**Background**

A crop research group photographs its field plots from a tractor and needs a front-mounted field sensing unit: a camera that looks down on the crop and a satellite receiver that gives each frame its position. The tractor has no front linkage, so one belongs to the job. The same linkage will carry the group's other implements.

**Goals**

- Carry 5 kg of instruments ahead of everything that could spoil the view, including a survey receiver with a 5/8-11 thread.
- Set the camera by hand: 400 mm sideways, 280 mm in height, and from plumb 15° forward and 60° back.
- Stamp every frame with time and position.
- Supply 75 W at 230 V for 8 hours without the tractor.
- Lift 14 kN at the hitch points, from 230 mm or less above the soil to at least 900 mm, at about 0.1 m/s.
- Stay up if a hose bursts, and stop from the cab or beside the machine.
- Let the equipment come off as one unit that any yard forklift can move.

**Constraints**

- Five units a year; parts and materials under €12,000 each, without camera and receiver.
- At most 450 kg in all and 1.35 m wide.
- The equipment and its carrier must bear 3 kN downward in bumps.
- Electrical equipment to IP44; hitch to ISO 730, category 2.
- Tractor frame: 570 mm across its flanks, with four M20 threads in each, 300 mm apart lengthwise and 165 mm in height, the lower row 685 mm above the soil. The front PTO, on the centreline 710 mm up, must stay usable.
- Tractor supply: 190 bar from one double-acting spool, a free return, and 12 V.
- The workshop cuts, machines, welds, prints and paints, works wood and builds electronics. Outside firms cast, forge, mould, extrude, cut gears and heat-treat.

The designer's answer:

**Two loads that differ by a factor of five**

The instruments and their equipment are light: 3 kN on the platform covers about 100 kg at 3 g. The other implements are not: 14 kN at the hooks. So the linkage is sized by the implements, and the platform by bumps. The head is a third case. Its 5 kg of instruments and about 2.5 kg of structure sit some 300 mm ahead of their support, which makes 7.5 × 9.81 × 3 × 0.3 = 66 N m at 3 g.

**A platform that a forklift already knows**

A steel tray with a three-point frame would suit the tractor, but 3 mm sheet of 1200 × 1000 mm alone weighs 28 kg, and it still needs fork pockets. A wooden pallet of that size weighs about 15 kg and costs little. It lies 1200 mm across, inside the width limit. The linkage then carries a fork of S355 box section with two solid tines of 80 × 40 mm.

With 1500 N at 510 mm from the post's face, a tine sees 765,000 / 20,600 = 37 MPa. The 70 × 50 × 5 mm post above it sees about 45 MPa. The tine could be thinner, but 40 mm fills the height between the planks under the deck and the pads on the runners, with 4 mm to spare. When the pallet is set down, the tines sink onto those pads and the fork can be unhitched.

**Finding 14 kN at the bottom of the swing**

The links are 715 mm long and turn about a shaft 485 mm above the soil. From 21° below horizontal to 48° above, the hooks travel from 229 to 1016 mm. One central cylinder would stand in the PTO's way, so there are two, pulling on 135 mm cranks.

A 70/35 mm cylinder has a ring face of 2886 mm² and pulls 55 kN at 190 bar. The lever is worst at the bottom, 97 mm: 110 kN × 97 mm = 10.7 kN m, or 16.0 kN at the hooks. Cylinders of 60/30 mm would give 11.8 kN there and fail.

The 40 mm shaft bends between bush and cheek. At full pull with only one hook loaded, its far end takes about 60 kN, 55 from the cylinder and the rest from the links' tilting: 60 kN × 42 mm / 6190 mm³ is over 400 MPa. S355 would yield, so the shaft is 42CrMo4, quenched and tempered to yield at 650 MPa or more.

**When one hook takes it all**

The arms are 30 × 115 mm plate, cranked outward by 177 mm to reach the category 2 span. With 14 kN on one hook, bending at the cylinder pin is 14,000 × 580 / 65,400 = 124 MPa. The offset adds about 86 MPa of torsion, some 195 MPa together, where S355 this thick yields at 345. A cross tube of 88.9 × 10 mm carries half the torque to the other cylinder at 57 MPa shear. The links can't swing sideways, so each ball has 15.5 mm of room outward in its yoke for splay. I estimate 7 mm at full load, to be measured.

**A headstock round the PTO**

Two 15 mm cheeks bolt to the tractor's flanks and are joined by a top and a front plate, with a 60 mm opening for the PTO. At 14 kN shared by both hooks, each M20 bolt must hold about 14.5 kN by friction, the linkage's own weight included. At 410 N m it gives about 15 kN, so the cheeks stay unpainted there. With everything on one hook, a bolt sees about 35 kN and the joint slips until the bolts bear on their holes. Slipping can loosen them under a raised load, so dowels from cheek to frame must take the shear; their size has to be worked out, and the tractor's maker must allow the holes.

**Moving one lens over a row**

A motorised slide would be quick, but the camera is set once per crop and the budget is better spent elsewhere. Everything here moves by hand and holds by friction.

- **Sideways:** a square stainless post is drawn against a 50 mm toolbar by two U-bolts and slides 448 mm.
- **Height:** a welded carriage climbs the post by 320 mm, over a stop bolt in holes 40 mm apart.
- **Tilt:** the head turns 19° up and 68° down. Two M8 screws lock it at 40 mm radius. They need 66 / 2 / 0.04 = 825 N of friction each at 3 g, against about 1.4 kN at 15 N m tightening.

The post sees only 66,000 / 8340 = 8 MPa. Two slotted aluminium rails carry the receiver on its roof, and the camera hangs from the head's bracket. Its lens stands 330 mm ahead of the pallet's edge, and 95 mm ahead of the right plank's end. The overhung head makes loosened slides bind, so a second hand must take its weight.

The toolbar sits on timber battens under bought one-hand clamps. Two lugs screwed to the battens stop it rolling.

**Eight hours, and a time for each frame**

75 W for 8 hours is 600 Wh. A 1 kWh power station covers that with its inverter losses, and brings 230 V ready made. A 12.8 V, 100 Ah battery on its charging socket adds 1.28 kWh for a long day, at the price of about 11 kg.

A sheet-steel cabinet holds the computer, the 12 V supply and a small board. The board takes the receiver's pulse per second, fires the camera and returns each frame's time. Its four plugs differ in size, so leads can't be swapped.

**Holding the load without the tractor**

An overcentre valve on each cylinder holds the load if a hose bursts. A solenoid valve shuts off the oil when its supply drops, and two stop buttons, one on the left cheek and one in the cab, do just that. Its 6.5 l/min regulator sets the speed.

Steel pipes run to a block behind each cylinder. From there hoses bow in the plane in which the barrel swings, so they flex without twisting. They bend at 80 mm or more, where 75 is allowed. The instrument cables hang in a loose loop at the post. Only the network cable to the tractor has to be unplugged when the pallet is left.

**Five a year: plate, bar and bought units**

No die or mould pays at this volume. Plates are laser-cut, arms plasma-cut and bent, tubes and timber sawn, and pins turned. Bearing bores are finished after welding, because welding pulls them out of line. Only the receiver's adapter is printed. Cylinders, hooks, top link, valves, clamps, batteries and all electronics but the small board are bought, which keeps design effort and cost down.

**Putting it together, and getting back in**

The headstock is welded, painted and bolted on, then cylinders and links are hung and piped. The fork is pinned on and the pallet slid over its tines and strapped. Cabinet, power station and battery follow, then toolbar, post and head, and last the cables. Linchpins release the fork, two quarter-turn locks open the cabinet, and grease nipples serve hubs and cylinder eyes.

**Check against the brief**

- **5 kg of instruments, 5/8-11 thread:** met for the tilt lock and the thread; the grip of slides and clamps is to be tested.
- **Clear view:** to be tested with the head raised, when the right plank comes near the picture. Tilted far back with the head raised, the lens sees post or pallet, a miss; such pictures need the head right down, and the links to set the height. The research group has still to say whether that will do; if not, the head needs a longer reach. At 60° the lens is then 134 mm ahead of the pallet and 27 mm above its underside, so the middle of the picture passes 134 × tan 30° − 27 = 50 mm below it; the picture's upper edge is to be tested.
- **Camera settings:** met, with 448 mm, 320 mm, 19° forward and 68° back.
- **Time and position on each frame:** to be tested.
- **75 W at 230 V for 8 hours:** met, 600 Wh from 1 kWh, which leaves 400 Wh for the inverter's losses.
- **14 kN:** not yet shown. The cylinders give 16.0 kN at the weakest place with both hooks sharing, less about 0.3 kN for the links' own weight. So 14 kN takes 170 of the 190 bar, and whether 20 bar covers seal friction and the losses in valves and pipes is to be measured. The frame bolts then hold by friction with next to no margin, and slip if an implement's weight lies farther ahead; that joint needs its dowels, and is to be tested with them.
- **Hook height:** met, 229 to 1016 mm. At the bottom the cylinders have 3 mm of stroke left, worth some 20 mm at the hooks. At the top the deck leans back 14.5°.
- **0.1 m/s:** met on average. The lift takes 150 mm of stroke, and 6.5 l/min is 108,300 mm³/s, so it lasts 2 × 2886 × 150 / 108,300 = 8.0 s; the hooks climb 787 mm meanwhile, or 0.098 m/s. At the bottom the short lever gives 0.13 m/s, at the top it is 0.07. Lowering fills the larger piston faces and is slower, about 0.05 m/s at the top.
- **Burst hose and stops:** provided for, to be tested.
- **Off as one unit, by forklift:** to be tested. Planks and clamps leave about 70 mm of height for tines from the side. The ratchet strap over the battery is also wound round the fork, so it must be undone and drawn tight again, as must the strap from the pallet's rear block to the fork; a 25 mm strap of the battery's own, round deck and plank, stays tight meanwhile.
- **Five a year:** met, without dies or moulds.
- **450 kg:** met on estimate. A first estimate gave 350 kg; the pieces add up to about 399 kg.
- **1.35 m:** met, 1.20 m.
- **3 kN in bumps:** met in the fork, with 37 MPa in the tines and about 45 in the posts, against a yield of at least 345; timber and straps are to be tested.
- **IP44:** missed. Cabinet, plug, cables, camera and receiver comply; the power station, the battery's open poles and the bare lens don't, so the unit works in dry weather only. The power station needs a vented IP44 housing, whose heat, weight and fit are to be worked out, with the cabinet only 10 mm behind, the poles sealed covers, and the lens a sealed tube with a window, whose seat on the camera, room for the iris screw and clearance from the post at full tilt are to be worked out.
- **ISO 730:** met at pins, balls, lower span and the fork's mast, 610 mm high; posts 82 mm shorter would leave it at 528. The headstock's top link pin is raised by as much, which keeps the deck's lean at the top to 14.5°; with the fork's pin alone raised it would be 24°. That pin stands 195 mm above the top plate, whose bending under an implement's pull is to be tested. The welded links lack the levelling adjustment that the standard also asks for; it must be added, unless the buyer agrees to do without.
- **Tractor frame and supply:** met in the bolt pattern, the oil and the 12 V; the holes for the dowels are still to be allowed.
- **Front PTO:** its way is free, but the front plate stands 365 mm ahead of the tractor's frame; whether the shaft reaches through it is to be tested. If it doesn't, it needs an extension, as a drive shaft's yoke won't pass the 60 mm opening.
- **€12,000:** not costed. Timber, bought units and hand adjustment serve it, but the parts list has to be priced before release.

I haven't yet drawn dowels, housing, pole covers and lens tube into the model that follows, and they hold up its release, as do the open questions of the links' levelling and the head's reach.

design.py (build123d, millimetres) builds the pieces and their assembly, and ends with product, the parts list, where each made piece names the folder of its shop programs. Its other words: bodies: what moves as one, the first standing still; joins: how the copies of a body hold; joints: a tree, each at 0 in the pose drawn; stops: copies that meet at the end of a range; loops: pins that close a linkage; cables: drawn only; order: each copy with the way it comes from, and how far; show: about six seconds of the product at work; stands: false if it is held, hung or bolted down; mounted: what a wall, door or bench holds; part_of: the larger machine; carries: the load of its use; yearly: how many are made in a year; spec: the ratings, loads, sizes and flows of such a product; drives: what moves each axis; tools: tool points with their payload. Part 1 of 4:

FILE: design.py
"""Tractor-mounted field sensing unit: a camera and an RTK receiver on a pallet, carried by a fork in the front linkage.

X points forward from the fork's heel, Y to the tractor's left, Z up from the pallet's underside, which is carried 300 above the soil.
"""

from functools import cache
from math import asin, atan2, cos, degrees, hypot, inf, pi, radians, sin, tan

from build123d import *


# Pallet and timber
PALLET_LENGTH, PALLET_WIDTH = 1000, 1200
BOARD_T, DECK_BOARD_W, DECK_BOARDS = 17, 100, 7
BLOCK, BLOCK_H = 95, 84
DECK = 3 * BOARD_T + BLOCK_H
DECK_PITCH = (PALLET_LENGTH - DECK_BOARD_W) / (DECK_BOARDS - 1)
DECK_XS = [DECK_BOARD_W / 2 + k * DECK_PITCH for k in range(DECK_BOARDS)]
BLOCK_XS = (BLOCK / 2, PALLET_LENGTH / 2, PALLET_LENGTH - BLOCK / 2)
BLOCK_YS = (-(PALLET_WIDTH - BLOCK) / 2, 0, (PALLET_WIDTH - BLOCK) / 2)
UNDER_DECK = DECK - BOARD_T
NAIL_D, NAIL_SPREAD = 2.5, 20
PLANK_L, PLANK_W, PLANK_T, PLANK_Y = 1100, 140, 45, 430
PLANK_XS = (135, 15)  # rear ends, right and left
PLANK_LEAD = 45  # their bevel leads the tines in
PLAIN_BOARD_XS = [DECK_XS[k] for k in (1, 2, 4, 5, 6)]  # each is screwed to both planks
WOOD_SCREW_D, WOOD_SCREW_L, PILOT_D = 5, 45, 3.5
TINE_PAD_T, TINE_PAD_NAIL = 12, 25  # on the runners: 4 under each tine, which comes down on them when the pallet is set down
BATTEN_L, BATTEN_W, BATTEN_H = 1040, 35, 45
RIGHT_CLAMP_Y, LEFT_CLAMP_Y = -327, 290
BATTEN_YS = (RIGHT_CLAMP_Y - BATTEN_W / 2, RIGHT_CLAMP_Y + BATTEN_W / 2, LEFT_CLAMP_Y)

# Front linkage; points are (x, z)
PIVOT = (-850, 185)
RAM_TOP = (-900, 555)
MAST_PIN = (-640, 792)
ARM_LENGTH, ARM_RISE, CRANK = 715, 16, 135
LIFT_DOWN, LIFT_UP = 37, 32  # right down, the hooks are 229 above the soil (ISO 730: 230 at most)
HITCH = (PIVOT[0] + ARM_LENGTH * cos(radians(ARM_RISE)), PIVOT[1] + ARM_LENGTH * sin(radians(ARM_RISE)))
RAM_FOOT = (PIVOT[0] + CRANK * cos(radians(ARM_RISE)), PIVOT[1] + CRANK * sin(radians(ARM_RISE)))
ARM_T, HEAVY_T, PLATE_T = 30, 15, 12
EDGE_BREAK = 0.3  # milled on the cut edges of plates, bars, post and rails that are too long for the tumbler; they are drawn square
CHEEK_Y, CHEEK_TOP = 285, 585  # inner face, upper edge
CHEEK_REAR, CHEEK_UNDER, CHEEK_WAIST = -640, 165, 210  # from the pivot; the rear end lies along the tractor's frame
CHEEK_THROAT = (90, 200)  # from the pivot; the front edge stands back from the arm's crank when the cylinders are right in
CHASSIS_HOLES = [(x, z) for x in (-600, -300) for z in (200, 365)]  # from the pivot; the tractor's frame begins 40 ahead of the front pair
TOP_PLATE_X, TOP_PLATE_L = -1010, 265
FRONT_X = TOP_PLATE_X + TOP_PLATE_L  # front face of the headstock
PTO_Z, PTO_HOLE, GUARD_PCD = 410, 60, 100
GUARD_FOOT_D, GUARD_MOUTH_D, GUARD_DEPTH, GUARD_T, GUARD_R = 150, 190, 75, 1.5, 8
CHAIN_HOLE, CHAIN_HOLE_AT = 6, 60  # for the chain of a drive shaft's cover; from the guard's foot
GUARD_HOLES = [(GUARD_PCD / 2 * cos(radians(a)), GUARD_PCD / 2 * sin(radians(a))) for a in range(45, 360, 90)]
JAW_AT, JAW_REACH = (-700, -190, 495), 85  # parking bracket for a spare pin
JAW_W, JAW_H, JAW_SCREW_Y = 140, 74, 54
JAW_HOLES = [(JAW_AT[1] + y, JAW_AT[2] + JAW_H / 2 - PTO_Z) for y in (-JAW_SCREW_Y, JAW_SCREW_Y)]
COUPLER_X, COUPLER_Y, COUPLER_ZS, COUPLER_T, COUPLER_EDGE = -1020, -338, (425, 505), 8, 28
COUPLER_HOLE, OUTLET_Y, OUTLET_Z = 22.5, 150, 450  # two more couplers stand beside the PTO guard
SIDE_SCREW_X, SIDE_SCREW_ZS = -962, (460, 520)  # hold the couplers on the right cheek, and the stop box on the left
PIPE_X, PIPE_HOLE = -1070, 22  # the side couplers' pipes and the valve's cable pass the cheeks here
FEED_X, FEED_D, FEED_HOLE = -1097, 16, 16.5  # the tractor's hoses end at bulkhead elbows here, ahead of its frame
SOCKET_AT = (-790, 120)
SHAFT_D, SHAFT_PLAY, SHAFT_SCREW = 40, 0.2, 12  # the pressed bushes close the play to 0.1
SHAFT_L = 2 * (CHEEK_Y + HEAVY_T)
KEEPER, KEEPER_GAP = (16, 40, 6), 0.5  # a bar welded beside a flat keeps each pin from turning
FLAT_DEPTH, PIN_FLOAT = 4, 1  # the shaft and the cylinders' pins are so much longer than their grip
SHAFT_NOSE = KEEPER[2] + PIN_FLOAT
SHAFT_KEEPER, KEEPER_SCREWS = (44, 64, KEEPER[2]), [(28, -18), (28, 18)]  # it overhangs the bore, so it is screwed on after the shaft is in
SHAFT_KEEPER_Z = SHAFT_D / 2 - FLAT_DEPTH + KEEPER_GAP
END_WASHER_D, END_WASHER_T = 46, 6  # no larger than a barrel's eye, so it lies flat below the ram lug's fillet weld
END_THREAD, END_DRILL, END_DRILL_D = 24, 31, 10.2  # the tapped hole in a shaft's or pin's end
END_HOLE = (SHAFT_SCREW, END_THREAD, END_DRILL_D, END_DRILL)
RAM_Y, RAM_GAP = 226, 38  # middle of the cylinders; room for the rod eye
CROSS_TUBE_D, CROSS_TUBE_WALL = 88.9, 10  # the only way for torque from one arm to the other
HUB_D, HUB_L, HUB_BORE, HUB_SEAT_L, HUB_THROUGH = 80, 90, 46, 66, 42
HUB_Y = RAM_Y - RAM_GAP / 2 - HEAVY_T
WELD_PLAY = 0.4  # of a boss in the plate or tube that it is welded into
SPIGOT_D, SPIGOT_L = CROSS_TUBE_D - 2 * CROSS_TUBE_WALL - WELD_PLAY, 10  # centres the hub in the cross tube
BUSH_L, BUSH_FLANGE_D, BUSH_FLANGE_T, BUSH_PRESS, BUSH_EDGE = 64, 58, 2, 0.09, 0.5
NIPPLE_AT, GREASE_HOLE = RAM_Y - HUB_Y, 5  # from the hub's shoulder; the grease goes on through the bush
ARM_H, ARM_BEND_AT, ARM_BEND, ARM_BEND_R = 115, 225, 45, 3 * ARM_T
ARM_Y = RAM_Y + (RAM_GAP + ARM_T) / 2
RAM_LUG_Y = 2 * RAM_Y - CHEEK_Y
RAM_BORE, RAM_ROD, RAM_OD, RAM_STROKE, RAM_CLOSED, RAM_BAR = 70, 35, 80, 155, 302, 190
RAM_CAP, RAM_PISTON, RAM_GLAND, RAM_BUSH_D, BARREL_BUSH_L = 32, 22, 20, 32, 30
BARREL_EYE, ROD_EYE = (46, 2 * (CHEEK_Y - RAM_Y) - 2), (50, RAM_GAP - 1)  # diameter and width
GREASE_GROOVE = 1  # its depth in the rod eye's bush
RAM_BLOCK, RAM_BLOCK_X, RAM_BLOCK_Z, RAM_PORT_Z = (38, 50, 60), -58, 175, 190  # the overcentre valve behind each barrel
HOSE_YS = (-15, 15)  # from a cylinder's middle: the two planes in which its hoses lie and flex
HOSE_BLOCK_X, HOSE_BLOCK, HOSE_BLOCK_BEVEL, HOSE_SCREW_Y = -973, (46, 56, 40), 26, 18  # under the top plate, behind each cylinder
RAM_LENGTH = hypot(RAM_FOOT[0] - RAM_TOP[0], RAM_FOOT[1] - RAM_TOP[1])
RAM_PIN_D, PIN_PLAY, PIN_LEAD, PIN_EDGE = 25, 0.2, 1.5, 1
VALVE_AT, VALVE_SIZE, VALVE_SCREW_Y = (-930, 0, CHEEK_TOP), (110, 170, 50), 60
OVERRIDE_AT, OVERRIDE_D = (38, -62), 18  # the valve's hand knob comes up through the top plate
TOP_PLATE_MIDDLE = TOP_PLATE_X + TOP_PLATE_L / 2
VALVE_HOLES = [(VALVE_AT[0] - TOP_PLATE_MIDDLE, y) for y in (-VALVE_SCREW_Y, VALVE_SCREW_Y)]
HOSE_BLOCK_HOLES = [(HOSE_BLOCK_X - TOP_PLATE_MIDDLE, y + dy) for y in (-RAM_Y, RAM_Y) for dy in (-HOSE_SCREW_Y, HOSE_SCREW_Y)]

# Three-point hitch: pins, balls, yokes, linchpins, span and the fork's mast are those of category 2 (ISO 730)
HITCH_PIN_D, HITCH_HOLE, HITCH_SPAN = 28, 28.7, 826
LINK_PIN_D, LINK_HOLE, LINK_BALL_W, YOKE_GAP = 25.4, 25.9, 51, 60
BALL_D, BALL_W, BALL_PLAY = 56, 45, 1.5
HOOK_T, HOOK_TAIL, LATCH_T = 34, 135, 16
LINCH_D, LINCH_AT, PIN_OUT = 12, 13, 20.5  # the cross hole and its distance from the tip; how far the tip stands out
HANDLE_D, HANDLE_L, HITCH_HEAD_D, HITCH_HEAD_L = 10, 160, 40, 26

# Fork
FORK_W, FORK_TOP, HEEL_T = 950, 1017, 10
POST_DEEP, POST_WIDE, FORK_WALL, FORK_CORNER = 70, 50, 5, 7
FORK_X = -HEEL_T - POST_DEEP / 2
FORK_POST_Y = (FORK_W - POST_WIDE) / 2
SILL_TOP, SILL_H, SILL_DEEP = 220, 120, 60
SILL_X = -HEEL_T - SILL_DEEP / 2
STIFFENER_W, STIFFENER_L = 50, 510
TINE_W, TINE_H, TINE_CORNER, TINE_FROM, TINE_TO, TINE_TIP = 80, 40, 7, -95, 880, 60
TINE_TOP = UNDER_DECK - PLANK_T
LUG_YS = (FORK_W / 2, HITCH_SPAN / 2 - PLATE_T)  # inner faces of the outer and the inner lug
HITCH_Y = (HITCH_SPAN + BALL_W) / 2 + BALL_PLAY  # the hooks can't swing, so each ball stands beside the shoulder of a category 2 implement
FORK_PIN = (-140, 992)  # 610 above the hooks
TOP_LINK_L = hypot(FORK_PIN[0] - MAST_PIN[0], FORK_PIN[1] - MAST_PIN[1])
TOP_LINK_TRAVEL = 45  # four and a half degrees of fork pitch each way
VENT_D, SILL_VENT_Y = 5, 100  # lets the air out of welded tubes
EYE_W, EYE_Z, EYE_SLOT, LASHING_W = 44, 70, (14, 32), 25  # a second strap draws the pallet against the heel

# Toolbar and post
TUBE, TUBE_WALL, TUBE_CORNER = 50, 3, 5
TOOLBAR_X, TOOLBAR_L, TOOLBAR_Z = 980, 744, DECK + BATTEN_H + TUBE / 2
END_PLATE_T = 4
BAR_LUG_L, BAR_LUG_T, BAR_SCREW_AT = 42, 8, 25  # behind the toolbar, screwed to the battens
BAR_SCREW_X = TOOLBAR_X - TUBE / 2 - BAR_SCREW_AT
SADDLE_W, SADDLE_H, SADDLE_T = 116, 94, 6
U_BOLT_D, U_BOLT_SPAN, U_BOLT_Y, U_BOLT_TIP = 10, 61, 40, 65
POST_X, POST_Y = TOOLBAR_X + TUBE + SADDLE_T, 110
POST_FOOT, POST_L = 125, 600
POST_HOLE_D, POST_HOLE_PITCH, POST_HOLES, POST_FIRST_HOLE = 10.5, 40, 11, 155
POST_HOLE_ZS = [POST_FIRST_HOLE + k * POST_HOLE_PITCH for k in range(POST_HOLES)]
STOP_Z = POST_FOOT + POST_FIRST_HOLE

# Carriage and head, from the pitch axis
HEAD_AT = (POST_X, POST_Y, 310)
CARRIAGE_L, CARRIAGE_FOOT, CARRIAGE_H, CARRIAGE_T = 78, -22, 122, 10
CARRIAGE_PLAY, BRIDGE_T, BRIDGE_H = 0.5, 8, 110
CARRIAGE_HALF = TUBE / 2 + CARRIAGE_PLAY + CARRIAGE_T
GRIP_SCREW_L, GRIP_SCREW_ZS = 16, (-35, 13)  # from the middle of the bridge
BRIDGE_Z = CARRIAGE_FOOT + CARRIAGE_H / 2
HEIGHT, NOTCH_W, NOTCH_FLOOR = 320, 14, 29  # the carriage's travel ends where a screw in the post meets a notch in the rear bridge
LOCK_R, LOCK_SLOT_W, NOSE_DOWN = POST_HOLE_PITCH, 9, 68  # the slot ends five degrees before the lens would reach the post
LOCK_AT = (-LOCK_R * cos(radians(NOSE_DOWN)), LOCK_R * sin(radians(NOSE_DOWN)))
PIVOT_BUSH_D, PIVOT_BORE, PIVOT_FLANGE_D, PIVOT_FLANGE_T, PIVOT_PLAY, PIVOT_LEAD = 18, 10.2, 28, 3, 0.3, 0.3
BRACKET_T, BRACKET_R = 3, 3
BRACKET_PLAY, CARRIAGE_LEAD = 0.5, 1.5  # a side, until the lock screws spring the bracket's cheeks in; the chamfer that leads them on
BRACKET_HALF, PIVOT_NECK = CARRIAGE_HALF + BRACKET_PLAY, BRACKET_PLAY + BRACKET_T + PIVOT_PLAY
WEB_TOP, WEB_FROM, FLANGE_FROM, BRACKET_TO, FLANGE_HALF, BRACKET_FOOT = 117, 66, 96, 245, 62, -20
BRACKET_FROM = -55  # keeps the bracket to the 300 that the tumbler takes
FLANGE_SCREW_XS = (110, 165, 220)
RAIL, RAIL_FROM, RAIL_L, RAIL_Y, RAIL_TOP = 20, 46, 480, 50, 80
RAIL_SLOT, RAIL_LIP, RAIL_ROOM, RAIL_DEPTH, RAIL_BORE, RAIL_CORNER = 6.2, 1.8, 11, 6.1, 4.2, 1  # 20 series, slot 6
TIP_STUD_XS, TIP_STUD_L = (RAIL_FROM + 10, RAIL_FROM + RAIL_L - 10), 40
CAMERA_X, CAMERA_SIDE, CAMERA_FOOT, CAMERA_H = 294, 44, 40, 70
CAMERA_SCREWS = [(y, z) for y in (-13, 13) for z in (55, 90)]
MOUNT_W, MOUNT_FROM, MOUNT_T, MOUNT_R = 50, 195, 5, 8
MOUNT_SCREWS = [(x, y) for x in (207, 235) for y in (-9, 9)]
CLIP_SCREW = (165, -4)
LENS_D, LENS_L = 44, 97
SPACER_D, SPACER_WALL, SPACER_L, SPACER_XS = 10, 2, 65, (290, 345)
FILM_T, COVER_HALF, COVER_R, COVER_HOLE = 0.5, 60, 4, 36
COVER_FROM, COVER_TO, SKIRT_FROM, SKIRT_TO, SKIRT_FOOT, FLAP_FOOT = 278, 432, 298, 356, 82, 112
APRON_SCREW_XS = (195, 280)
ROOF_FROM, ROOF_L, ROOF_W, ROOF_T = 250, 185, 130, 3
ROOF_Z = RAIL_TOP + SPACER_L + FILM_T
RECEIVER_X, RECEIVER_W, RECEIVER_BODY_H, RADOME_H, RECEIVER_FOOT_D = 374, 118, 90, 50, 46
ADAPTER_D, ADAPTER_H, ADAPTER_COLLAR = 58, 16, 24
SURVEY_D, SURVEY_PITCH, SURVEY_L = 15.875, 2.309, 38.1  # 5/8-11 UNC survey thread
RECEIVER_Z = ROOF_Z + ROOF_T + ADAPTER_H

# Cabinet, from the middle of its underside
PAD_D, PAD_T, PAD_GAP = 40, 5, 4  # the foot bolt squeezes it by a fifth
CABINET_AT = (315, 25, DECK + PAD_GAP)
DOOR_L, DOOR_W, DOOR_TOP, DOOR_RIM = 600, 400, 210, 18
SHEET_T, SHEET_R = 1.5, 1.5
TAB_Y, TAB_W, TAB_OUT, TAB_DROP = 120, 80, 18, 5  # the door is lifted by a tab on its rear rim
AERIAL_AT, AERIAL_FOOT_D, AERIAL_H, AERIAL_MAGNET = (215, 160), 28, 85, (20, 3)
GASKET_T, GASKET_GAP, GASKET_W = 4, 2.7, 14  # the shut door squeezes it by a third
SHELL_L, SHELL_W, SHELL_H, SHELL_LIP = DOOR_L - 6, DOOR_W - 6, DOOR_TOP - SHEET_T - GASKET_GAP, 20
FOOT_XS, FOOT_Y = (DECK_XS[0] - CABINET_AT[0], DECK_XS[3] - CABINET_AT[0]), 155
BOARD_HOLES = [(0, CABINET_AT[1] + y) for y in (-FOOT_Y, FOOT_Y)]
T_NUT_D, T_NUT_L = 10, 11
LOCKS_AT, LOCK_HOLE = ((-185, -148), (185, -148)), 20.5
HINGE_XS, HINGE_AXIS, HINGE_L, HINGE_PIN_D = (-200, 200), (DOOR_W / 2 + 5, 188), 50, 5
WALL_Z, GLAND_HOLE = 125, 20.5
SEAL_T, SEAL_SQUEEZE = 1.2, 0.2  # the flat seal under each fitting in door and wall
SEAL_GAP = SEAL_T - SEAL_SQUEEZE
GLAND_XS, BREATHER_X = (-110, -50, 10, 70, 130, 190), 240
EARTH_AT, DOOR_EARTH_AT = (-160, 70), (-160, 150)  # on the left wall (x, z) and the door (x, y)
CHASSIS_L, CHASSIS_W, CHASSIS_T, CHASSIS_STUD_L = 540, 280, 3, 10
CHASSIS_SCREWS = [(x, y) for x in (-255, 0, 255) for y in (-115, 115)]
CHASSIS_TOP = SHEET_T + CHASSIS_STUD_L + CHASSIS_T
DIN_AT, DIN_L, DIN_W, DIN_H, DIN_SCREW_X = (-135, 0), 240, 35, 7.5, 110  # top-hat rail EN 60715
INLET_X, BREAKER_X, SUPPLY_X, FUSES_X, RETURNS_X = -224, -190, -146, -108, -80
COMPUTER_AT, COMPUTER_SIZE = (125, -80), (180, 130, 60)
COMPUTER_SCREWS = [(x, y) for x in (-98, 98) for y in (-45, 45)]
PCB_AT, PCB_L, PCB_W, PCB_T, PCB_Z = (125, 65), 100, 60, 1.6, 12
PCB_SCREWS = [(x, y) for x in (-45, 45) for y in (-25, 25)]
PCB_PLUGS = {"supply": (-24, -22), "serial": (18, -22), "camera": (-18, 22), "receiver": (18, 22)}
PCB_PITCH, PCB_WIRE_D = 2.5, 1.6  # JST XH, which takes wires of 0.34 mm2; pin 1 lies toward -x

# Bought equipment on the deck
STATION_AT, STATION_SIZE, STATION_WAIST = (755, -35, DECK), (260, 387, 232), 165
MAINS_SOCKET, CHARGE_SOCKET = (105, 125), (140, 62)  # (y, z) on the station's panel
CHOCK_T, CHOCK_W, CHOCK_HORN, CHOCK_REACH, CHOCK_PLAY = 12, 30, 10, 45, (1, 2)  # one round each end of the station's foot
CHOCK_NAIL_XS = [x + dx for x in DECK_XS[4:6] for dx in (-20, 20)]
STATION_TIE_X, STATION_TIE_W, STATION_TIE_T = (DECK_XS[4] + DECK_XS[5]) / 2, 7.6, 1.8  # over a gap in the deck, where it passes under its chock
BATTERY_AT, BATTERY_SIZE, BATTERY_LID, POLE_AT = (352, 412, DECK), (353, 175, 190), 25, (140, -52)
STRAP_X, STRAP_W, STRAP_T, STRAP_WRAP_Y = (DECK_XS[2] + DECK_XS[3]) / 2, 35, 1.5, 382
BATTERY_STRAP_X = (DECK_XS[1] + DECK_XS[2]) / 2  # the battery's own strap, clear of the pole fuse
GROOVE_W, GROOVE_DEEP = STRAP_W + 5, 4  # the strap passes under the left plank, clear above the tine
QUICK_X, QUICK_THROAT = 1055, 82
LEFT_QUICK_OUT = 5  # from its batten's middle: the head tilts past the grip at the left end of the traverse
RIGHT_F_CLAMP, LEFT_F_CLAMP = (275, -250, 120), (575, 262, 200)  # the bar's x and y, and the throat

# Cable ties and lugs
TIE_W, TIE_T, CABLE_D, BUNDLE_D, LUG_T = 4.8, 1.3, 6, 13, 1
DECK_GAP_XS = [x + DECK_PITCH / 2 for x in DECK_XS[:-1]]
BATTEN_TIE_X = DECK_GAP_XS[-1]
CORD_D, CORD_TIE_XS = 7, DECK_GAP_XS[1:-1]  # the mains cord lies along the outer side of the left batten, under these ties and the bundle's

# Standard parts: across flats or across, and height
HEX_HEAD = {8: (13, 5.3), 10: (16, 6.4), 12: (18, 7.5), 20: (30, 12.5), SURVEY_D: (23.8, 10)}
HEX_NUT = {5: (8, 4.7), 6: (10, 5.2), 8: (13, 6.8), 10: (16, 8.4)}
WASHER = {5: (5.3, 10, 1), 10: (10.5, 20, 2), 20: (21, 37, 3)}
LARGE_WASHER = {5: (5.3, 15, 1.2), 8: (8.4, 24, 2)}
SEALING_WASHER = (8.5, 16, 1.5)
SPRING_WASHER = {5: (5.1, 8.8, 1.6), 6: (6.1, 11.8, 1.6), 8: (8.1, 14.8, 2), 10: (10.2, 16, 2.5), 12: (12.2, 21.1, 2.5), SURVEY_D: (16.2, 27.4, 3.5)}
NYLON_COLLAR = {5: (7.5, 1.5), 10: (15, 3)}
CAP_HEAD = {3: (5.5, 3, 2.5), 4: (7, 4, 3), 5: (8.5, 5, 4), 6: (10, 6, 5)}
CLEARANCE = {3: 3.4, 4: 4.5, 5: 5.5, 6: 6.6, 8: 9, 10: 11, 12: 13.5, 20: 22}
CLINCH = {4: (5.4, 7.9), 5: (6.4, 8.7)}
STANDOFF_D = {3: 4.2, 5: 7.1}

UP = (Align.CENTER, Align.CENTER, Align.MIN)
DOWN = (Align.CENTER, Align.CENTER, Align.MAX)
SIDES = (-1, 1)


def outline(corners, plane=Plane.XY):
    """A sketch through corners (x, y), rounded where a radius follows: (x, y, r)."""
    with BuildSketch() as sketch:
        Polygon(*[c[:2] for c in corners], align=None)
        for x, y, radius in (c for c in corners if len(c) == 3):
            fillet(sketch.vertices().sort_by_distance((x, y, 0))[0], radius)
    return plane * sketch.sketch


def both_sides(half):
    """The corners of a symmetric outline, from those on its +x side."""
    return [*half, *[(-c[0], *c[1:]) for c in reversed(half)]]


def box_section(wide, high, wall, corner, plane=Plane.XY):
    with BuildSketch(plane) as section:
        RectangleRounded(wide, high, corner)
        RectangleRounded(wide - 2 * wall, high - 2 * wall, corner - wall, mode=Mode.SUBTRACT)
    return section.sketch


def from_pivot(point):
    return point[0] - PIVOT[0], point[1] - PIVOT[1]


def shifted(points, by):
    return [(x + by[0], y + by[1]) for x, y in points]


# Headstock: the welded frame that is bolted to the tractor's nose

SIDE_HOLES = [from_pivot((SIDE_SCREW_X, z)) for z in SIDE_SCREW_ZS]
FEED_HOLES = [from_pivot((FEED_X, z)) for z in COUPLER_ZS]
KEEPER_HOLES = [(across, SHAFT_KEEPER_Z + up) for up, across in KEEPER_SCREWS]


@cache
def make_cheek():
    top = CHEEK_TOP - PIVOT[1]
    with BuildPart() as cheek:
        extrude(outline([(CHEEK_REAR, top, 10), (CHEEK_REAR, CHEEK_UNDER, 10), (-270, CHEEK_UNDER, 30), (-225, CHEEK_WAIST, 30), (-110, CHEEK_WAIST, 40),
                         (-50, -55, 45), (40, -55, 45), (*CHEEK_THROAT, 80), (170, 305, 40), (170, top, 15)]), HEAVY_T)
        Hole(SHAFT_D / 2)
        with Locations(from_pivot(RAM_TOP)):
            Hole(RAM_PIN_D / 2)
        with Locations(*CHASSIS_HOLES):
            Hole(CLEARANCE[20] / 2)
        with Locations(*SIDE_HOLES):
            Hole(10 / 2)
        with Locations(*[from_pivot((PIPE_X, z)) for z in COUPLER_ZS]):
            Hole(PIPE_HOLE / 2)
        with Locations(*FEED_HOLES):
            Hole(FEED_HOLE / 2)
        with Locations(*KEEPER_HOLES):
            Hole(8 / 2)
    return cheek.part


@cache
def make_top_plate():
    with BuildPart() as plate:
        with BuildSketch():
            RectangleRounded(TOP_PLATE_L, 2 * (CHEEK_Y + HEAVY_T + PLATE_T), 8)
        extrude(amount=PLATE_T)
        with Locations(*VALVE_HOLES, *HOSE_BLOCK_HOLES):
            Hole(CLEARANCE[8] / 2)
        with Locations(*shifted([SOCKET_AT, (VALVE_AT[0] + OVERRIDE_AT[0], OVERRIDE_AT[1])], (-TOP_PLATE_MIDDLE, 0))):
            Hole(COUPLER_HOLE / 2)
    return plate.part


@cache
def make_front_plate():
    with BuildPart() as plate:
        extrude(outline(both_sides([(100, -100, 70), (100, 10, 20), (CHEEK_Y, 10), (CHEEK_Y, CHEEK_TOP - PTO_Z)])), PLATE_T)
        Hole(PTO_HOLE / 2)  # the tractor's PTO shaft comes through here
        with Locations(*GUARD_HOLES):
            Hole(8 / 2)
        with Locations(*JAW_HOLES):
            Hole(12 / 2)
        with Locations(*[(s * OUTLET_Y, OUTLET_Z - PTO_Z) for s in SIDES]):
            Hole(COUPLER_HOLE / 2)
    return plate.part


@cache
def make_ram_lug():
    """Carries the inner end of a cylinder's upper pin"""
    top, front = CHEEK_TOP - RAM_TOP[1], FRONT_X - PLATE_T - RAM_TOP[0]
    with BuildPart() as lug:
        extrude(outline([(-45, top), (-45, -42, 40), (front, -60), (front, top - 15), (front - 15, top)]), HEAVY_T)
        Hole(RAM_PIN_D / 2)
    return lug.part


@cache
def make_mast_ear():
    foot, front = CHEEK_TOP + PLATE_T - MAST_PIN[1], FRONT_X - MAST_PIN[0]
    with BuildPart() as ear:
        extrude(outline([(-260, foot), (front - 12, foot), (45, -25, 35), (30, 45, 30), (-35, 40, 40), (-260, foot + 25, 10)]), PLATE_T)
        Hole(LINK_HOLE / 2)
    return ear.part


@cache
def make_parking_jaw():
    back, tip = FRONT_X + PLATE_T - JAW_AT[0], FRONT_X + JAW_REACH - JAW_AT[0]
    with BuildPart() as jaw:
        extrude(outline([(back, -JAW_W / 2), (tip, -50, 25), (tip, 50, 25), (back, JAW_W / 2)]), PLATE_T)
        Hole(LINK_HOLE / 2)
    return jaw.part


@cache
def make_jaw_plate():
    with BuildPart() as plate:
        Box(JAW_W, JAW_H, PLATE_T, align=UP)
        with GridLocations(2 * JAW_SCREW_Y, 0, 2, 1):
            Hole(CLEARANCE[12] / 2)
    return plate.part


@cache
def make_coupler_plate():
    """The origin is on the lower coupler's axis."""
    inner = -COUPLER_Y - CHEEK_Y - HEAVY_T - COUPLER_T
    low, high = -COUPLER_EDGE, COUPLER_ZS[1] - COUPLER_ZS[0] + COUPLER_EDGE
    with BuildPart() as plate:
        extrude(outline([(inner, low), (inner, high), (-COUPLER_EDGE, high, 12), (-COUPLER_EDGE, low, 12)]), COUPLER_T)
        with Locations(*[(0, z - COUPLER_ZS[0]) for z in COUPLER_ZS]):
            Hole(COUPLER_HOLE / 2)
    return plate.part


FOOT_HOLES = shifted([(SIDE_SCREW_X, z) for z in SIDE_SCREW_ZS], (-COUPLER_X, -COUPLER_ZS[0]))


@cache
def make_coupler_foot():
    """Lies on the cheek; the origin is on its rear edge, level with the lower coupler."""
    front, high = SIDE_SCREW_X - COUPLER_X + 20, FOOT_HOLES[1][1] + 20
    with BuildPart() as foot:
        extrude(outline([(0, -COUPLER_EDGE), (front, -COUPLER_EDGE, 12), (front, high, 12), (0, high)]), COUPLER_T)
        with Locations(*FOOT_HOLES):
            Hole(CLEARANCE[10] / 2)
    return foot.part


GUARD_FLARE = atan2((GUARD_MOUTH_D - GUARD_FOOT_D) / 2, GUARD_DEPTH - GUARD_T)
CHAIN_SEAT = Plane((GUARD_FOOT_D / 2 + (CHAIN_HOLE_AT - GUARD_T) * tan(GUARD_FLARE), 0, CHAIN_HOLE_AT), z_dir=(cos(GUARD_FLARE), 0, -sin(GUARD_FLARE))).offset(GUARD_T)


@cache
def make_pto_guard():
    foot, mouth, t, flare = GUARD_FOOT_D / 2, GUARD_MOUTH_D / 2, GUARD_T, GUARD_FLARE
    with BuildPart() as guard:
        rim = (mouth + t * cos(flare), GUARD_DEPTH - t * sin(flare))
        heel = (foot + t / cos(flare) - t * tan(flare), 0, GUARD_R + t)
        revolve(outline([(PTO_HOLE / 2, 0), heel, rim, (mouth, GUARD_DEPTH), (foot, t, GUARD_R), (PTO_HOLE / 2, t)], Plane.XZ), Axis.Z)
        with Locations(*GUARD_HOLES):
            Hole(CLEARANCE[8] / 2)
        with Locations(CHAIN_SEAT):
            Hole(CHAIN_HOLE / 2, 2 * t)
    return guard.part


def flat_cut(d, start):
    """What the mill takes off the +x side of a round end, from z = start up."""
    with BuildPart() as chip:
        with Locations((d / 2 - FLAT_DEPTH, 0, start)):
            Box(d, d, d, align=(Align.MIN, Align.CENTER, Align.MIN))
    return chip.part


@cache
def make_pivot_shaft():
    """Its left end stands out of the cheek, with a flat for the keeper"""
    half = SHAFT_L / 2
    with BuildPart() as shaft:
        with Locations((0, 0, -half)):
            Cylinder((SHAFT_D - SHAFT_PLAY) / 2, SHAFT_L + SHAFT_NOSE, align=UP)
        chamfer(shaft.edges().filter_by(GeomType.CIRCLE), PIN_EDGE)
        with Locations(Plane.XY.offset(half + SHAFT_NOSE), Plane.YX.offset(half)):
            Hole(SHAFT_SCREW / 2, END_THREAD)
            Hole(END_DRILL_D / 2, END_DRILL)
        add(flat_cut(SHAFT_D, half), mode=Mode.SUBTRACT)
    return shaft.part


@cache
def make_pin_keeper():
    with BuildPart() as keeper:
        Box(*KEEPER, align=(Align.MIN, Align.CENTER, Align.MIN))
    return keeper.part


@cache
def make_shaft_keeper():
    """Its edge at x = 0 lies against the pivot shaft's flat"""
    long, wide, t = SHAFT_KEEPER
    with BuildPart() as keeper:
        extrude(outline([(0, -wide / 2, 2), (long, -wide / 2, 8), (long, wide / 2, 8), (0, wide / 2, 2)]), t)
        with Locations(*KEEPER_SCREWS):
            Hole(CLEARANCE[8] / 2)
    return keeper.part


@cache
def make_end_washer():
    with BuildPart() as washer:
        Cylinder(END_WASHER_D / 2, END_WASHER_T, align=UP)
        Hole(CLEARANCE[SHAFT_SCREW] / 2)
    return washer.part


# Lower links: two cranked arms with hooks, welded into one rocker; they don't fold up

ARM_OFFSET, ARM_END = HITCH_Y - ARM_Y, ARM_LENGTH - HOOK_TAIL
ARM_BEND_TO = ARM_BEND_AT + ARM_OFFSET / tan(radians(ARM_BEND))


@cache
def make_lift_arm():
    t, r, lead = ARM_T, ARM_BEND_R, ARM_T / 2 * tan(radians(ARM_BEND / 2))
    plan = [(-ARM_H, 0), (ARM_BEND_AT + lead, 0, r + t), (ARM_BEND_TO + lead, ARM_OFFSET, r), (ARM_END, ARM_OFFSET),
            (ARM_END, ARM_OFFSET + t), (ARM_BEND_TO - lead, ARM_OFFSET + t, r + t), (ARM_BEND_AT - lead, t, r), (-ARM_H, t)]
    with BuildPart() as arm:
        extrude(outline(plan, Plane.XZ), ARM_H, both=True)
        with BuildSketch():
            with Locations((ARM_LENGTH / 2, 0)):
                SlotCenterToCenter(ARM_LENGTH, ARM_H)
        extrude(amount=ARM_OFFSET + 2 * t, both=True, mode=Mode.INTERSECT)
        for x, d in ((0, HUB_D + WELD_PLAY), (CRANK, RAM_PIN_D)):
            with Locations((x, 0)):
                Hole(d / 2)
    return arm.part


@cache
def make_crank_plate():
    """Carries the inner end of a rod's pin"""
    with BuildPart() as plate:
        with BuildSketch():
            with Locations((CRANK / 2, 0)):
                SlotCenterToCenter(CRANK, ARM_H)
        extrude(amount=HEAVY_T)
        Hole((HUB_D + WELD_PLAY) / 2)
        with Locations((CRANK, 0)):
            Hole(RAM_PIN_D / 2)
    return plate.part


@cache
def make_hub():
    with BuildPart() as hub:
        Cylinder(HUB_D / 2, HUB_L, align=UP)
        Cylinder(SPIGOT_D / 2, SPIGOT_L, align=DOWN)
        chamfer(hub.edges().group_by(Axis.Z)[0], PIN_EDGE)
        with Locations((0, 0, HUB_L)):
            Hole(HUB_BORE / 2, HUB_SEAT_L)
        Hole(HUB_THROUGH / 2)
        chamfer(hub.edges().filter_by(GeomType.CIRCLE).group_by(Axis.Z)[-1], PIN_EDGE)
        with Locations(Plane.ZY.offset(HUB_D / 2)):
            with Locations((NIPPLE_AT, 0)):
                Hole(6 / 2, HUB_D / 2)
    return hub.part


@cache
def make_cross_tube():
    with BuildPart() as tube:
        Cylinder(CROSS_TUBE_D / 2, 2 * HUB_Y)
        Hole(CROSS_TUBE_D / 2 - CROSS_TUBE_WALL)
    return tube.part


BALL_SEAT = BALL_D / 2 + 0.2


@cache
def make_hook_latch():
    """The ball pushes it back on its way in, and the lever on top lets it out; its spring is inside the hook, and it is drawn shut"""
    with BuildPart() as latch:
        extrude(outline([(8, 20), (14, 44, 8), (-42, 120, 12), (-102, 120, 3), (-102, 110, 3), (-66, 108), (-24, 20)], Plane.XZ), LATCH_T / 2, both=True)
        Sphere(BALL_SEAT, rotation=(90, 0, 0), mode=Mode.SUBTRACT)
    return latch.part


@cache
def make_hitch_hook():
    """The origin is the middle of its ball; its tail is butt-welded to the arm."""
    edge = ARM_H / 2
    side = [(-HOOK_TAIL, -edge), (52, -edge, 50), (56, 30, 12), (-22, 30), (-45, 104, 10), (-80, 104, 14), (-100, edge, 30), (-HOOK_TAIL, edge)]
    with BuildPart() as hook:
        extrude(outline(side, Plane.XZ), HOOK_T / 2, both=True)
        Sphere(BALL_SEAT, -90, 0, align=DOWN, mode=Mode.SUBTRACT)
        Cylinder(BALL_SEAT, ARM_H, align=UP, mode=Mode.SUBTRACT)
        add(make_hook_latch(), mode=Mode.SUBTRACT)
    return hook.part


@cache
def make_hitch_ball():
    with BuildPart() as ball:
        Sphere(BALL_D / 2)
        Box(BALL_D + 1, BALL_D + 1, BALL_W, mode=Mode.INTERSECT)
        Hole(HITCH_HOLE / 2)
    return ball.part


@cache
def make_pivot_bush():
    with BuildPart() as bush:
        Cylinder((HUB_BORE + BUSH_PRESS) / 2, BUSH_L, align=DOWN)
        Cylinder(BUSH_FLANGE_D / 2, BUSH_FLANGE_T, align=UP)
        Hole(SHAFT_D / 2)
        ends = bush.edges().filter_by(GeomType.CIRCLE).group_by(Axis.Z)
        chamfer(ends[0] + ends[-1], BUSH_EDGE)
        with Locations(Plane.ZY.offset(HUB_BORE / 2 + 1)):
            with Locations((NIPPLE_AT - HUB_L, 0)):
                Hole(GREASE_HOLE / 2, HUB_BORE / 2)
    return bush.part


# Diameter, length under the head, head diameter and head length
RAM_PIN = (RAM_PIN_D - PIN_PLAY, CHEEK_Y - RAM_LUG_Y + 2 * HEAVY_T + PIN_FLOAT, 35, 6)
ROD_PIN = (RAM_PIN_D - PIN_PLAY, ARM_T + RAM_GAP + HEAVY_T + PIN_FLOAT, 35, 6)
LINK_GRIP, HITCH_GRIP = YOKE_GAP + 2 * PLATE_T, LUG_YS[0] + PLATE_T - LUG_YS[1]
LINK_PIN = (LINK_PIN_D, LINK_GRIP + PIN_OUT, 35, 10)
HITCH_PIN = (HITCH_PIN_D, HITCH_GRIP + PIN_OUT, HITCH_HEAD_D, HITCH_HEAD_L)


def headed_pin(d, length, head_d, head_l, linch=False):
    """Head above z = 0, with a flat for its keeper; the tip has a cross hole for a linchpin, or else a thread for an end washer's screw."""
    with BuildPart() as pin:
        Cylinder(d / 2, length, align=DOWN)
        Cylinder(head_d / 2, head_l, align=UP)
        chamfer(pin.edges().group_by(Axis.Z)[0], PIN_LEAD)
        chamfer(pin.edges().group_by(Axis.Z)[-1], PIN_EDGE)
        add(flat_cut(head_d, 0), mode=Mode.SUBTRACT)
        if linch:
            with Locations(Plane.YZ.shift_origin((0, 0, LINCH_AT - length))):
                Hole(LINCH_D / 2)
        else:
            with Locations(Plane.YX.offset(length)):
                Hole(SHAFT_SCREW / 2, END_THREAD)
                Hole(END_DRILL_D / 2, END_DRILL)
    return pin.part


@cache
def make_ram_pin():
    return headed_pin(*RAM_PIN)


@cache
def make_rod_pin():
    return headed_pin(*ROD_PIN)


@cache
def make_link_pin():
    return headed_pin(*LINK_PIN, linch=True)


@cache
def make_hitch_pin():
    with BuildPart() as pin:
        add(headed_pin(*HITCH_PIN, linch=True))
        with Locations(Plane.YZ):
            with Locations((0, HITCH_HEAD_L / 2)):
                Hole(HANDLE_D / 2)
    return pin.part


@cache
def make_pin_handle():
    with BuildPart() as handle:
        Cylinder(HANDLE_D / 2, HANDLE_L, align=UP)
    return handle.part


TOW_HANDLE_D, TOW_HANDLE = 8, [(0, 5), (32, 5), (80, 52)]


@cache
def make_tow_pin():
    """Hangs in the parking jaws by its head; its bent handle rises toward +y."""
    d, length, head_d, head_l = LINK_PIN
    with BuildPart() as pin:
        Cylinder(d / 2, length, align=DOWN)
        Cylinder(head_d / 2, head_l, align=UP)
        chamfer(pin.edges().group_by(Axis.Z)[0], PIN_LEAD)
        with BuildLine(Plane.YZ):
            FilletPolyline(*TOW_HANDLE, radius=2 * TOW_HANDLE_D)
        with BuildSketch(Plane((0, *TOW_HANDLE[0]), z_dir=(0, 1, 0))):
            Circle(TOW_HANDLE_D / 2)
        sweep()
    return pin.part


LINCH_SHANK, LINCH_L, LINCH_HEAD, LINCH_RING_D, LINCH_WIRE = 11, 45, (14, 16, 12), 42, 3.4
LINCH_EYE, LINCH_RING = LINCH_HEAD[2] / 2, (LINCH_RING_D - LINCH_WIRE) / 2


@cache
def make_linchpin():
    """The origin is under its head."""
    with BuildPart() as pin:
        with Locations((0, 0, LINCH_EYE)):
            Cylinder(LINCH_SHANK / 2, LINCH_L + LINCH_HEAD[2] / 2, align=DOWN)
            Box(*LINCH_HEAD)
    return pin.part


@cache
def make_linchpin_ring():
    """Swings in the linchpin's head, and springs down round the pin's end until it lies on the shank."""
    tilt = degrees(asin((LINCH_SHANK + LINCH_WIRE) / 4 / LINCH_RING))
    with BuildPart() as ring:
        with Locations(Pos(0, 0, LINCH_EYE) * Rot(0, -tilt, 0) * Pos(0, 0, -LINCH_RING)):
            Torus(LINCH_RING, LINCH_WIRE / 2, rotation=(0, 90, 0))
        with Locations((0, 0, LINCH_EYE)):
            Box(LINCH_HEAD[0], LINCH_HEAD[1] + 0.1, LINCH_HEAD[2], mode=Mode.SUBTRACT)
    return ring.part


# Hydraulics and top link, bought

NIPPLE_D, NIPPLE_L = 14, 12  # where a hose or pipe is screwed on
GREASE_SEATS = Rot(0, -90, 0) * Pos(0, 0, BARREL_EYE[0] / 2), Pos(0, 0, ROD_EYE[0] / 2)  # on the barrel's eye and the rod's
RAM_PORTS = [Location(Plane((RAM_BLOCK_X - RAM_BLOCK[0] / 2, -y, RAM_PORT_Z), z_dir=(-1, 0, 0))) for y in HOSE_YS]


@cache
def make_ram_barrel():
    """The overcentre valve is flanged to its rod side and piped to its cap side; its two ports point back, in the plane of the swing"""
    end = RAM_CAP + RAM_PISTON + RAM_STROKE
    with BuildPart() as barrel:
        with Locations((0, 0, 20)):
            Cylinder(RAM_OD / 2, end + RAM_GLAND - 20, align=UP)
        for level, size in ((0, 5), (-1, 12)):
            chamfer(barrel.edges().group_by(Axis.Z)[level], size)
        with Locations(Plane.XZ):
            Cylinder(BARREL_EYE[0] / 2, BARREL_EYE[1])
            Hole(RAM_BUSH_D / 2)
        with Locations(GREASE_SEATS[0]):
            Hole(6 / 2, 8)
        with Locations((RAM_BLOCK_X, 0, RAM_BLOCK_Z)):
            Box(*RAM_BLOCK)
        with Locations(*RAM_PORTS):
            Cylinder(NIPPLE_D / 2, NIPPLE_L, align=UP)
        with Locations((RAM_BLOCK_X + 8, 0, RAM_CAP + 6)):
            Box(24, 20, 20)
            Cylinder(5, RAM_BLOCK_Z - RAM_CAP, align=UP)
        with Locations((0, 0, RAM_CAP)):
            Cylinder(RAM_BORE / 2, end - RAM_CAP, align=UP, mode=Mode.SUBTRACT)
            Cylinder(RAM_ROD / 2 + 0.05, RAM_CLOSED, align=UP, mode=Mode.SUBTRACT)
    return barrel.part


@cache
def make_ram_rod():
    with BuildPart() as rod:
        with Locations((0, 0, RAM_CAP - RAM_CLOSED)):
            Cylinder(RAM_ROD / 2, RAM_CLOSED - RAM_CAP, align=UP)
            Cylinder(RAM_BORE / 2 - 0.05, RAM_PISTON, align=UP)
        with Locations(Plane.XZ):
            Cylinder(ROD_EYE[0] / 2, ROD_EYE[1])
            Hole(RAM_BUSH_D / 2)
        with Locations(GREASE_SEATS[1]):
            Hole(6 / 2, 10)
    return rod.part


@cache
def make_rod_bush():
    """A hole under the eye's nipple and a groove round the bore lead the grease to the pin"""
    with BuildPart() as bush:
        with Locations(Plane.XZ):
            Cylinder(RAM_BUSH_D / 2, ROD_EYE[1])
            Hole(RAM_PIN_D / 2)
            Cylinder(RAM_PIN_D / 2 + GREASE_GROOVE, GREASE_HOLE + 1, mode=Mode.SUBTRACT)
        with Locations((0, 0, RAM_BUSH_D / 2)):
            Hole(GREASE_HOLE / 2, RAM_BUSH_D / 2)
    return bush.part


def ball_eye():
    """A category 2 top link eye at the origin, its pin along y."""
    with BuildPart() as eye:
        with Locations(Plane.XZ):
            Cylinder(35, 30)
        fillet(eye.edges().filter_by(GeomType.CIRCLE), 8)
        with Locations(Plane.XZ):
            Cylinder(20, LINK_BALL_W)
            Hole(LINK_HOLE / 2)
    return eye.part


SLEEVE_FROM, SLEEVE_TO, SLEEVE_D, SPINDLE_D = 100, 425, 45, 27


@cache
def make_top_link_sleeve():
    """The turnbuckle with its rear eye, lock nut and tommy bar."""
    with BuildPart() as sleeve:
        with Locations((0, 0, SLEEVE_FROM)):
            Cylinder(SLEEVE_D / 2, SLEEVE_TO - SLEEVE_FROM, align=UP)
        chamfer(sleeve.edges().filter_by(GeomType.CIRCLE), 12, 4)
        add(ball_eye())
        with Locations((0, 0, 25)):
            Cylinder(SPINDLE_D / 2, SLEEVE_FROM, align=UP)
        with BuildSketch(Plane.XY.offset(SLEEVE_FROM - 12)):
            RegularPolygon(25, 6)
        extrude(amount=12)
        with Locations((0, 0, SLEEVE_FROM + 30)):
            Cylinder(6, 230, rotation=(90, 0, 0))
        with Locations((0, 0, SLEEVE_TO)):
            Hole(SPINDLE_D / 2 + 0.05, 240)
    return sleeve.part


@cache
def make_top_link_spindle():
    with BuildPart() as spindle:
        add(ball_eye())
        with Locations((0, 0, -25)):
            Cylinder(SPINDLE_D / 2, 240, align=DOWN)
    return spindle.part


# From the middle of a hose block's top: hoses leave its bevel, and pipes enter from either side at these (x, z)
HOSE_PORTS = [Location(Plane(((HOSE_BLOCK_BEVEL - HOSE_BLOCK[0]) / 2, y, HOSE_BLOCK_BEVEL / 2 - HOSE_BLOCK[2]), z_dir=(-1, 0, -1))) for y in HOSE_YS]
CROSS_PORTS = ((-2, -10), (12, -29))


@cache
def make_hose_block():
    """The fixed end of one cylinder's two hoses; the two pipe ports on its outer side are capped"""
    long, wide, high = HOSE_BLOCK
    with BuildPart() as block:
        Box(*HOSE_BLOCK, align=DOWN)
        chamfer(block.edges().filter_by(Axis.Y).group_by(Axis.Z)[0].sort_by(Axis.X)[0], HOSE_BLOCK_BEVEL)
        with Locations(*HOSE_PORTS):
            Cylinder(NIPPLE_D / 2, NIPPLE_L, align=UP)
        with Locations(*[(x, 0, z) for x, z in CROSS_PORTS]):
            Cylinder(NIPPLE_D / 2, wide + 2 * NIPPLE_L, rotation=(90, 0, 0))
        with GridLocations(0, 2 * HOSE_SCREW_Y, 1, 2):
            Hole(8 / 2, 16)
    return block.part


# From the middle of the valve's top: behind, the side couplers' two lines, the tractor's two and the tank line; on each side, two ports for a hose block;
# below, a port for each front coupler, and the plug; in front, two coils with the pressure switch between them
VALVE_REAR_YS, VALVE_PORT_Z, VALVE_OUTLET = (-68, -40, -12, 16, 60), -28, (35, 72)
VALVE_CROSS_PORTS = shifted(CROSS_PORTS, (HOSE_BLOCK_X - VALVE_AT[0], 0))
COIL_D, COIL_L, COIL_Y, COIL_PLUG, SWITCH_D, SWITCH_L = 38, 50, 45, 28, 24, 42
COIL_PLUG_AT = (-20, COIL_Y, -VALVE_SIZE[2] - COIL_PLUG / 2)

@cache
def make_lock_valve():
    """One coil leads the tractor's oil to the lift, the other to the couplers. With both dead, the tractor's lines and the couplers are shut;
    the cylinders' lines are open to the tank whenever the lift isn't chosen. Screwed in, the knob stands for the lift's coil"""
    long, wide, high = VALVE_SIZE
    with BuildPart() as valve:
        Box(*VALVE_SIZE, align=DOWN)
        with Locations(Plane((long / 2, 0, VALVE_PORT_Z), (0, 1, 0), (1, 0, 0))):
            Cylinder(SWITCH_D / 2, SWITCH_L, align=UP)
            with GridLocations(2 * COIL_Y, 0, 2, 1):
                Cylinder(COIL_D / 2, COIL_L, align=UP)
        with Locations(COIL_PLUG_AT):
            Box(COIL_PLUG, COIL_PLUG, COIL_PLUG)
        with Locations(OVERRIDE_AT):
            Cylinder(OVERRIDE_D / 2, PLATE_T + 16, align=UP)
        with Locations(*[(VALVE_OUTLET[0], s * VALVE_OUTLET[1], -high) for s in SIDES]):
            Cylinder(NIPPLE_D / 2, NIPPLE_L, align=DOWN)
        with Locations(*[(x, 0, z) for x, z in VALVE_CROSS_PORTS]):
            Cylinder(NIPPLE_D / 2, wide + 2 * NIPPLE_L, rotation=(90, 0, 0))
        with Locations(*[(-long / 2, y, VALVE_PORT_Z) for y in VALVE_REAR_YS]):
            Cylinder(NIPPLE_D / 2, 2 * NIPPLE_L, rotation=(0, 90, 0))
        with Locations(*[(0, s * VALVE_SCREW_Y) for s in SIDES]):
            Hole(8 / 2, 16)
    return valve.part


# From the middle between the stop box's two screws: x forward, y down, z off the cheek
BOX_SIZE, BOX_X, BOX_FLANGE_T = (115, 80, 60), -78, 3
BOX_Z = sum(SIDE_SCREW_ZS) / 2
BOX_GLAND, BOX_GLAND_L = (PIPE_X - SIDE_SCREW_X, BOX_Z - COUPLER_ZS[1]), HEAVY_T + 4
BUTTON_D, BUTTON_NECK = 22, 14  # the button's threaded neck goes into the lid


@cache
def make_stop_box():
    """The lead from the cab's panel plugs in behind: the reset is there, and none is within reach of the linkage. The valve's cable leaves through the cheek"""
    long, wide, high = BOX_SIZE
    with BuildPart() as box:
        extrude(outline([(BOX_X - long / 2 - 4, -45, 6), (18, -45, 6), (18, 45, 6), (BOX_X - long / 2 - 4, 45, 6)]), BOX_FLANGE_T)
        with BuildSketch():
            with Locations((BOX_X, 0)):
                RectangleRounded(long, wide, 8)
        extrude(amount=high)
        with Locations((BOX_X - long / 2, 0, high / 2)):
            Cylinder(7, 24, rotation=(0, 90, 0))
        with Locations(BOX_GLAND):
            Cylinder(9, BOX_GLAND_L, align=DOWN)
        with Locations(*[(0, BOX_Z - z) for z in SIDE_SCREW_ZS]):
            Hole(CLEARANCE[10] / 2)
        with Locations((BOX_X, 0, high)):
            Hole(BUTTON_D / 2, BUTTON_NECK + 2)
    return box.part


@cache
def make_stop_button():
    with BuildPart() as button:
        Cylinder(BUTTON_D / 2, BUTTON_NECK, align=DOWN)
        Cylinder(15, 8, align=UP)
        Cylinder(9, 20, align=UP)
        with Locations((0, 0, 20)):
            Cylinder(20, 12, align=UP)
        fillet(button.edges().group_by(Axis.Z)[-1], 7)
    return button.part


COUPLER_TAIL, SOCKET_NOSE = 36, 32


@cache
def make_coupler():
    """ISO 7241 A, 1/2 inch, with an M22 bulkhead tail."""
    with BuildPart() as coupler:
        with BuildSketch():
            RegularPolygon(13.5, 6, major_radius=False)
        extrude(amount=16)
        with Locations((0, 0, 16)):
            Cylinder(19, 44, align=UP)
        chamfer(coupler.edges().group_by(Axis.Z)[-1], 3)
        Cylinder(11, COUPLER_TAIL, align=DOWN)
        with Locations((0, 0, 60)):
            Hole(10.3, 28)
    return coupler.part


ELBOW_THREAD, ELBOW_LEG = 12, 26
ELBOW_AT = COUPLER_X + COUPLER_T - COUPLER_TAIL + ELBOW_THREAD - PIPE_X  # the corner, from the face of the nut
FEED_OUT, FEED_TAIL = -COUPLER_Y - CHEEK_Y - HEAVY_T, 34


@cache
def make_coupler_elbow():
    """Its nut goes on a side coupler's tail, and the pipe from the lock valve on its leg."""
    with BuildPart() as elbow:
        add(hexagon(27, ELBOW_THREAD + 6))
        Cylinder(9, ELBOW_AT + 9, align=UP)
        with Locations(Plane.YZ.shift_origin((0, 0, ELBOW_AT))):
            Cylinder(NIPPLE_D / 2, ELBOW_LEG, align=UP)
        Cylinder(11, ELBOW_THREAD + 1, align=UP, mode=Mode.SUBTRACT)
    return elbow.part


@cache
def make_feed_elbow():
    """Stands in a cheek; a hose of the tractor's goes on its leg, in line with the side couplers, and a pipe on its tail."""
    with BuildPart() as elbow:
        add(hexagon(22, 8))
        Cylinder(9, FEED_OUT + 9, align=UP)
        Cylinder(FEED_D / 2, FEED_TAIL, align=DOWN)
        with Locations(Plane.ZY.shift_origin((0, 0, FEED_OUT))):
            Cylinder(FEED_D / 2, ELBOW_LEG, align=UP)
    return elbow.part


@cache
def make_network_socket():
    """The cab's cable plugs into its tail"""
    with BuildPart() as socket:
        Cylinder(15, 6, align=UP)
        Cylinder(11, SOCKET_NOSE, align=UP)
        Cylinder(11, 24, align=DOWN)
        with Locations((0, 0, -24)):
            Box(12, 10, 14, align=UP, mode=Mode.SUBTRACT)
    return socket.part


@cache
def make_grease_nipple():
    with BuildPart() as nipple:
        Cylinder(3, 6, align=DOWN)
        with BuildSketch():
            RegularPolygon(3.5, 6, major_radius=False)
        extrude(amount=3)
        Cylinder(2, 6, align=UP)
        with Locations((0, 0, 7.5)):
            Sphere(3.2)
    return nipple.part


# Fork: a welded frame of box sections with two solid tines

FORK_POST_L = FORK_TOP - POST_WIDE / 2 - TINE_TOP
MIDDLE_POST_L = FORK_TOP - POST_WIDE - SILL_TOP
SILL_L = FORK_W - 2 * POST_WIDE
VENT_AT = 15  # low, so that the vents drain too


@cache
def make_fork_post():
    """Stands on z = 0; its mitre rises toward +y."""
    with BuildPart() as post:
        extrude(box_section(POST_DEEP, POST_WIDE, FORK_WALL, FORK_CORNER), FORK_POST_L + POST_WIDE)
        split(bisect_by=Plane((0, 0, FORK_POST_L), z_dir=(0, -1, 1)), keep=Keep.BOTTOM)
        with Locations(Plane((0, -POST_WIDE / 2, VENT_AT), z_dir=(0, -1, 0))):
            Hole(VENT_D / 2, 2 * FORK_WALL)
    return post.part


@cache
def make_top_rail():
    with BuildPart() as rail:
        extrude(box_section(POST_DEEP, POST_WIDE, FORK_WALL, FORK_CORNER, Plane.XZ), FORK_W / 2 + 1, both=True)
        for s in SIDES:
            split(bisect_by=Plane((0, s * FORK_POST_Y, 0), z_dir=(0, s, -1)), keep=Keep.BOTTOM)
    return rail.part


@cache
def make_middle_post():
    with BuildPart() as post:
        extrude(box_section(SILL_DEEP, YOKE_GAP, FORK_WALL, FORK_CORNER), MIDDLE_POST_L)
        with Locations(Plane((-SILL_DEEP / 2, 0, VENT_AT), z_dir=(-1, 0, 0))):
            Hole(VENT_D / 2, 2 * FORK_WALL)
    return post.part


@cache
def make_sill():
    with BuildPart() as sill:
        extrude(box_section(SILL_DEEP, SILL_H, FORK_WALL, FORK_CORNER, Plane.XZ), SILL_L / 2, both=True)
        with Locations(Plane((0, SILL_VENT_Y, -SILL_H / 2), z_dir=(0, 0, -1))):
            Hole(VENT_D / 2, 2 * FORK_WALL)
    return sill.part


@cache
def make_lashing_eye():
    """Hangs under the sill"""
    top, foot = SILL_TOP - SILL_H - EYE_Z, -EYE_SLOT[1] / 2 - PLATE_T
    with BuildPart() as eye:
        extrude(outline(both_sides([(EYE_W / 2, foot, 10), (EYE_W / 2, top)])), PLATE_T)
        with BuildSketch():
            RectangleRounded(*EYE_SLOT, 3)
        extrude(amount=PLATE_T, mode=Mode.SUBTRACT)
    return eye.part


@cache
def make_heel_bar():
    with BuildPart() as bar:
        Box(HEEL_T, FORK_W, SILL_H)
    return bar.part


@cache
def make_stiffener():
    with BuildPart() as flat:
        Box(STIFFENER_W, PLATE_T, STIFFENER_L, align=UP)
    return flat.part


@cache
def make_tine():
    with BuildPart() as tine:
        with BuildSketch(Plane.YZ):
            RectangleRounded(TINE_W, TINE_H, TINE_CORNER)
        extrude(amount=TINE_TO - TINE_FROM + TINE_H)
        split(bisect_by=Plane((TINE_TO - TINE_FROM, 0, 0), z_dir=(cos(radians(TINE_TIP)), 0, -sin(radians(TINE_TIP)))), keep=Keep.BOTTOM)
    return tine.part


@cache
def make_hitch_lug():
    front = -HEEL_T - 16 - HITCH[0]
    with BuildPart() as lug:
        extrude(outline([(front, -52, 3), (front, 48, 3), (50, 48, 40), (-36, 36, 25), (-36, -32, 25), (50, -52, 40)]), PLATE_T)
        Hole(HITCH_HOLE / 2)
    return lug.part


@cache
def make_fork_ear():
    back, under = FORK_X - POST_DEEP / 2 - FORK_PIN[0], FORK_TOP - POST_WIDE - FORK_PIN[1]
    with BuildPart() as ear:
        extrude(outline([(back + 50, under), (back, under), (back, 52, 22), (-42, 52, 28), (-42, -50, 28), (back - 12, -58, 25), (back + 10, -110, 10), (back + 50, -110, 3)]), PLATE_T)
        Hole(LINK_HOLE / 2)
    return ear.part


# Pallet and timber

def timber(x, y, z):
    with BuildPart() as piece:
        Box(x, y, z, align=UP)
    return piece.part


@cache
def make_deck_board():
    """Countersunk for a screw into each plank"""
    with BuildPart() as board:
        Box(DECK_BOARD_W, PALLET_WIDTH, BOARD_T, align=UP)
        with Locations(*[(0, s * PLANK_Y, BOARD_T) for s in SIDES]):
            CounterSinkHole(CLEARANCE[WOOD_SCREW_D] / 2, WOOD_SCREW_D, counter_sink_angle=90)
    return board.part
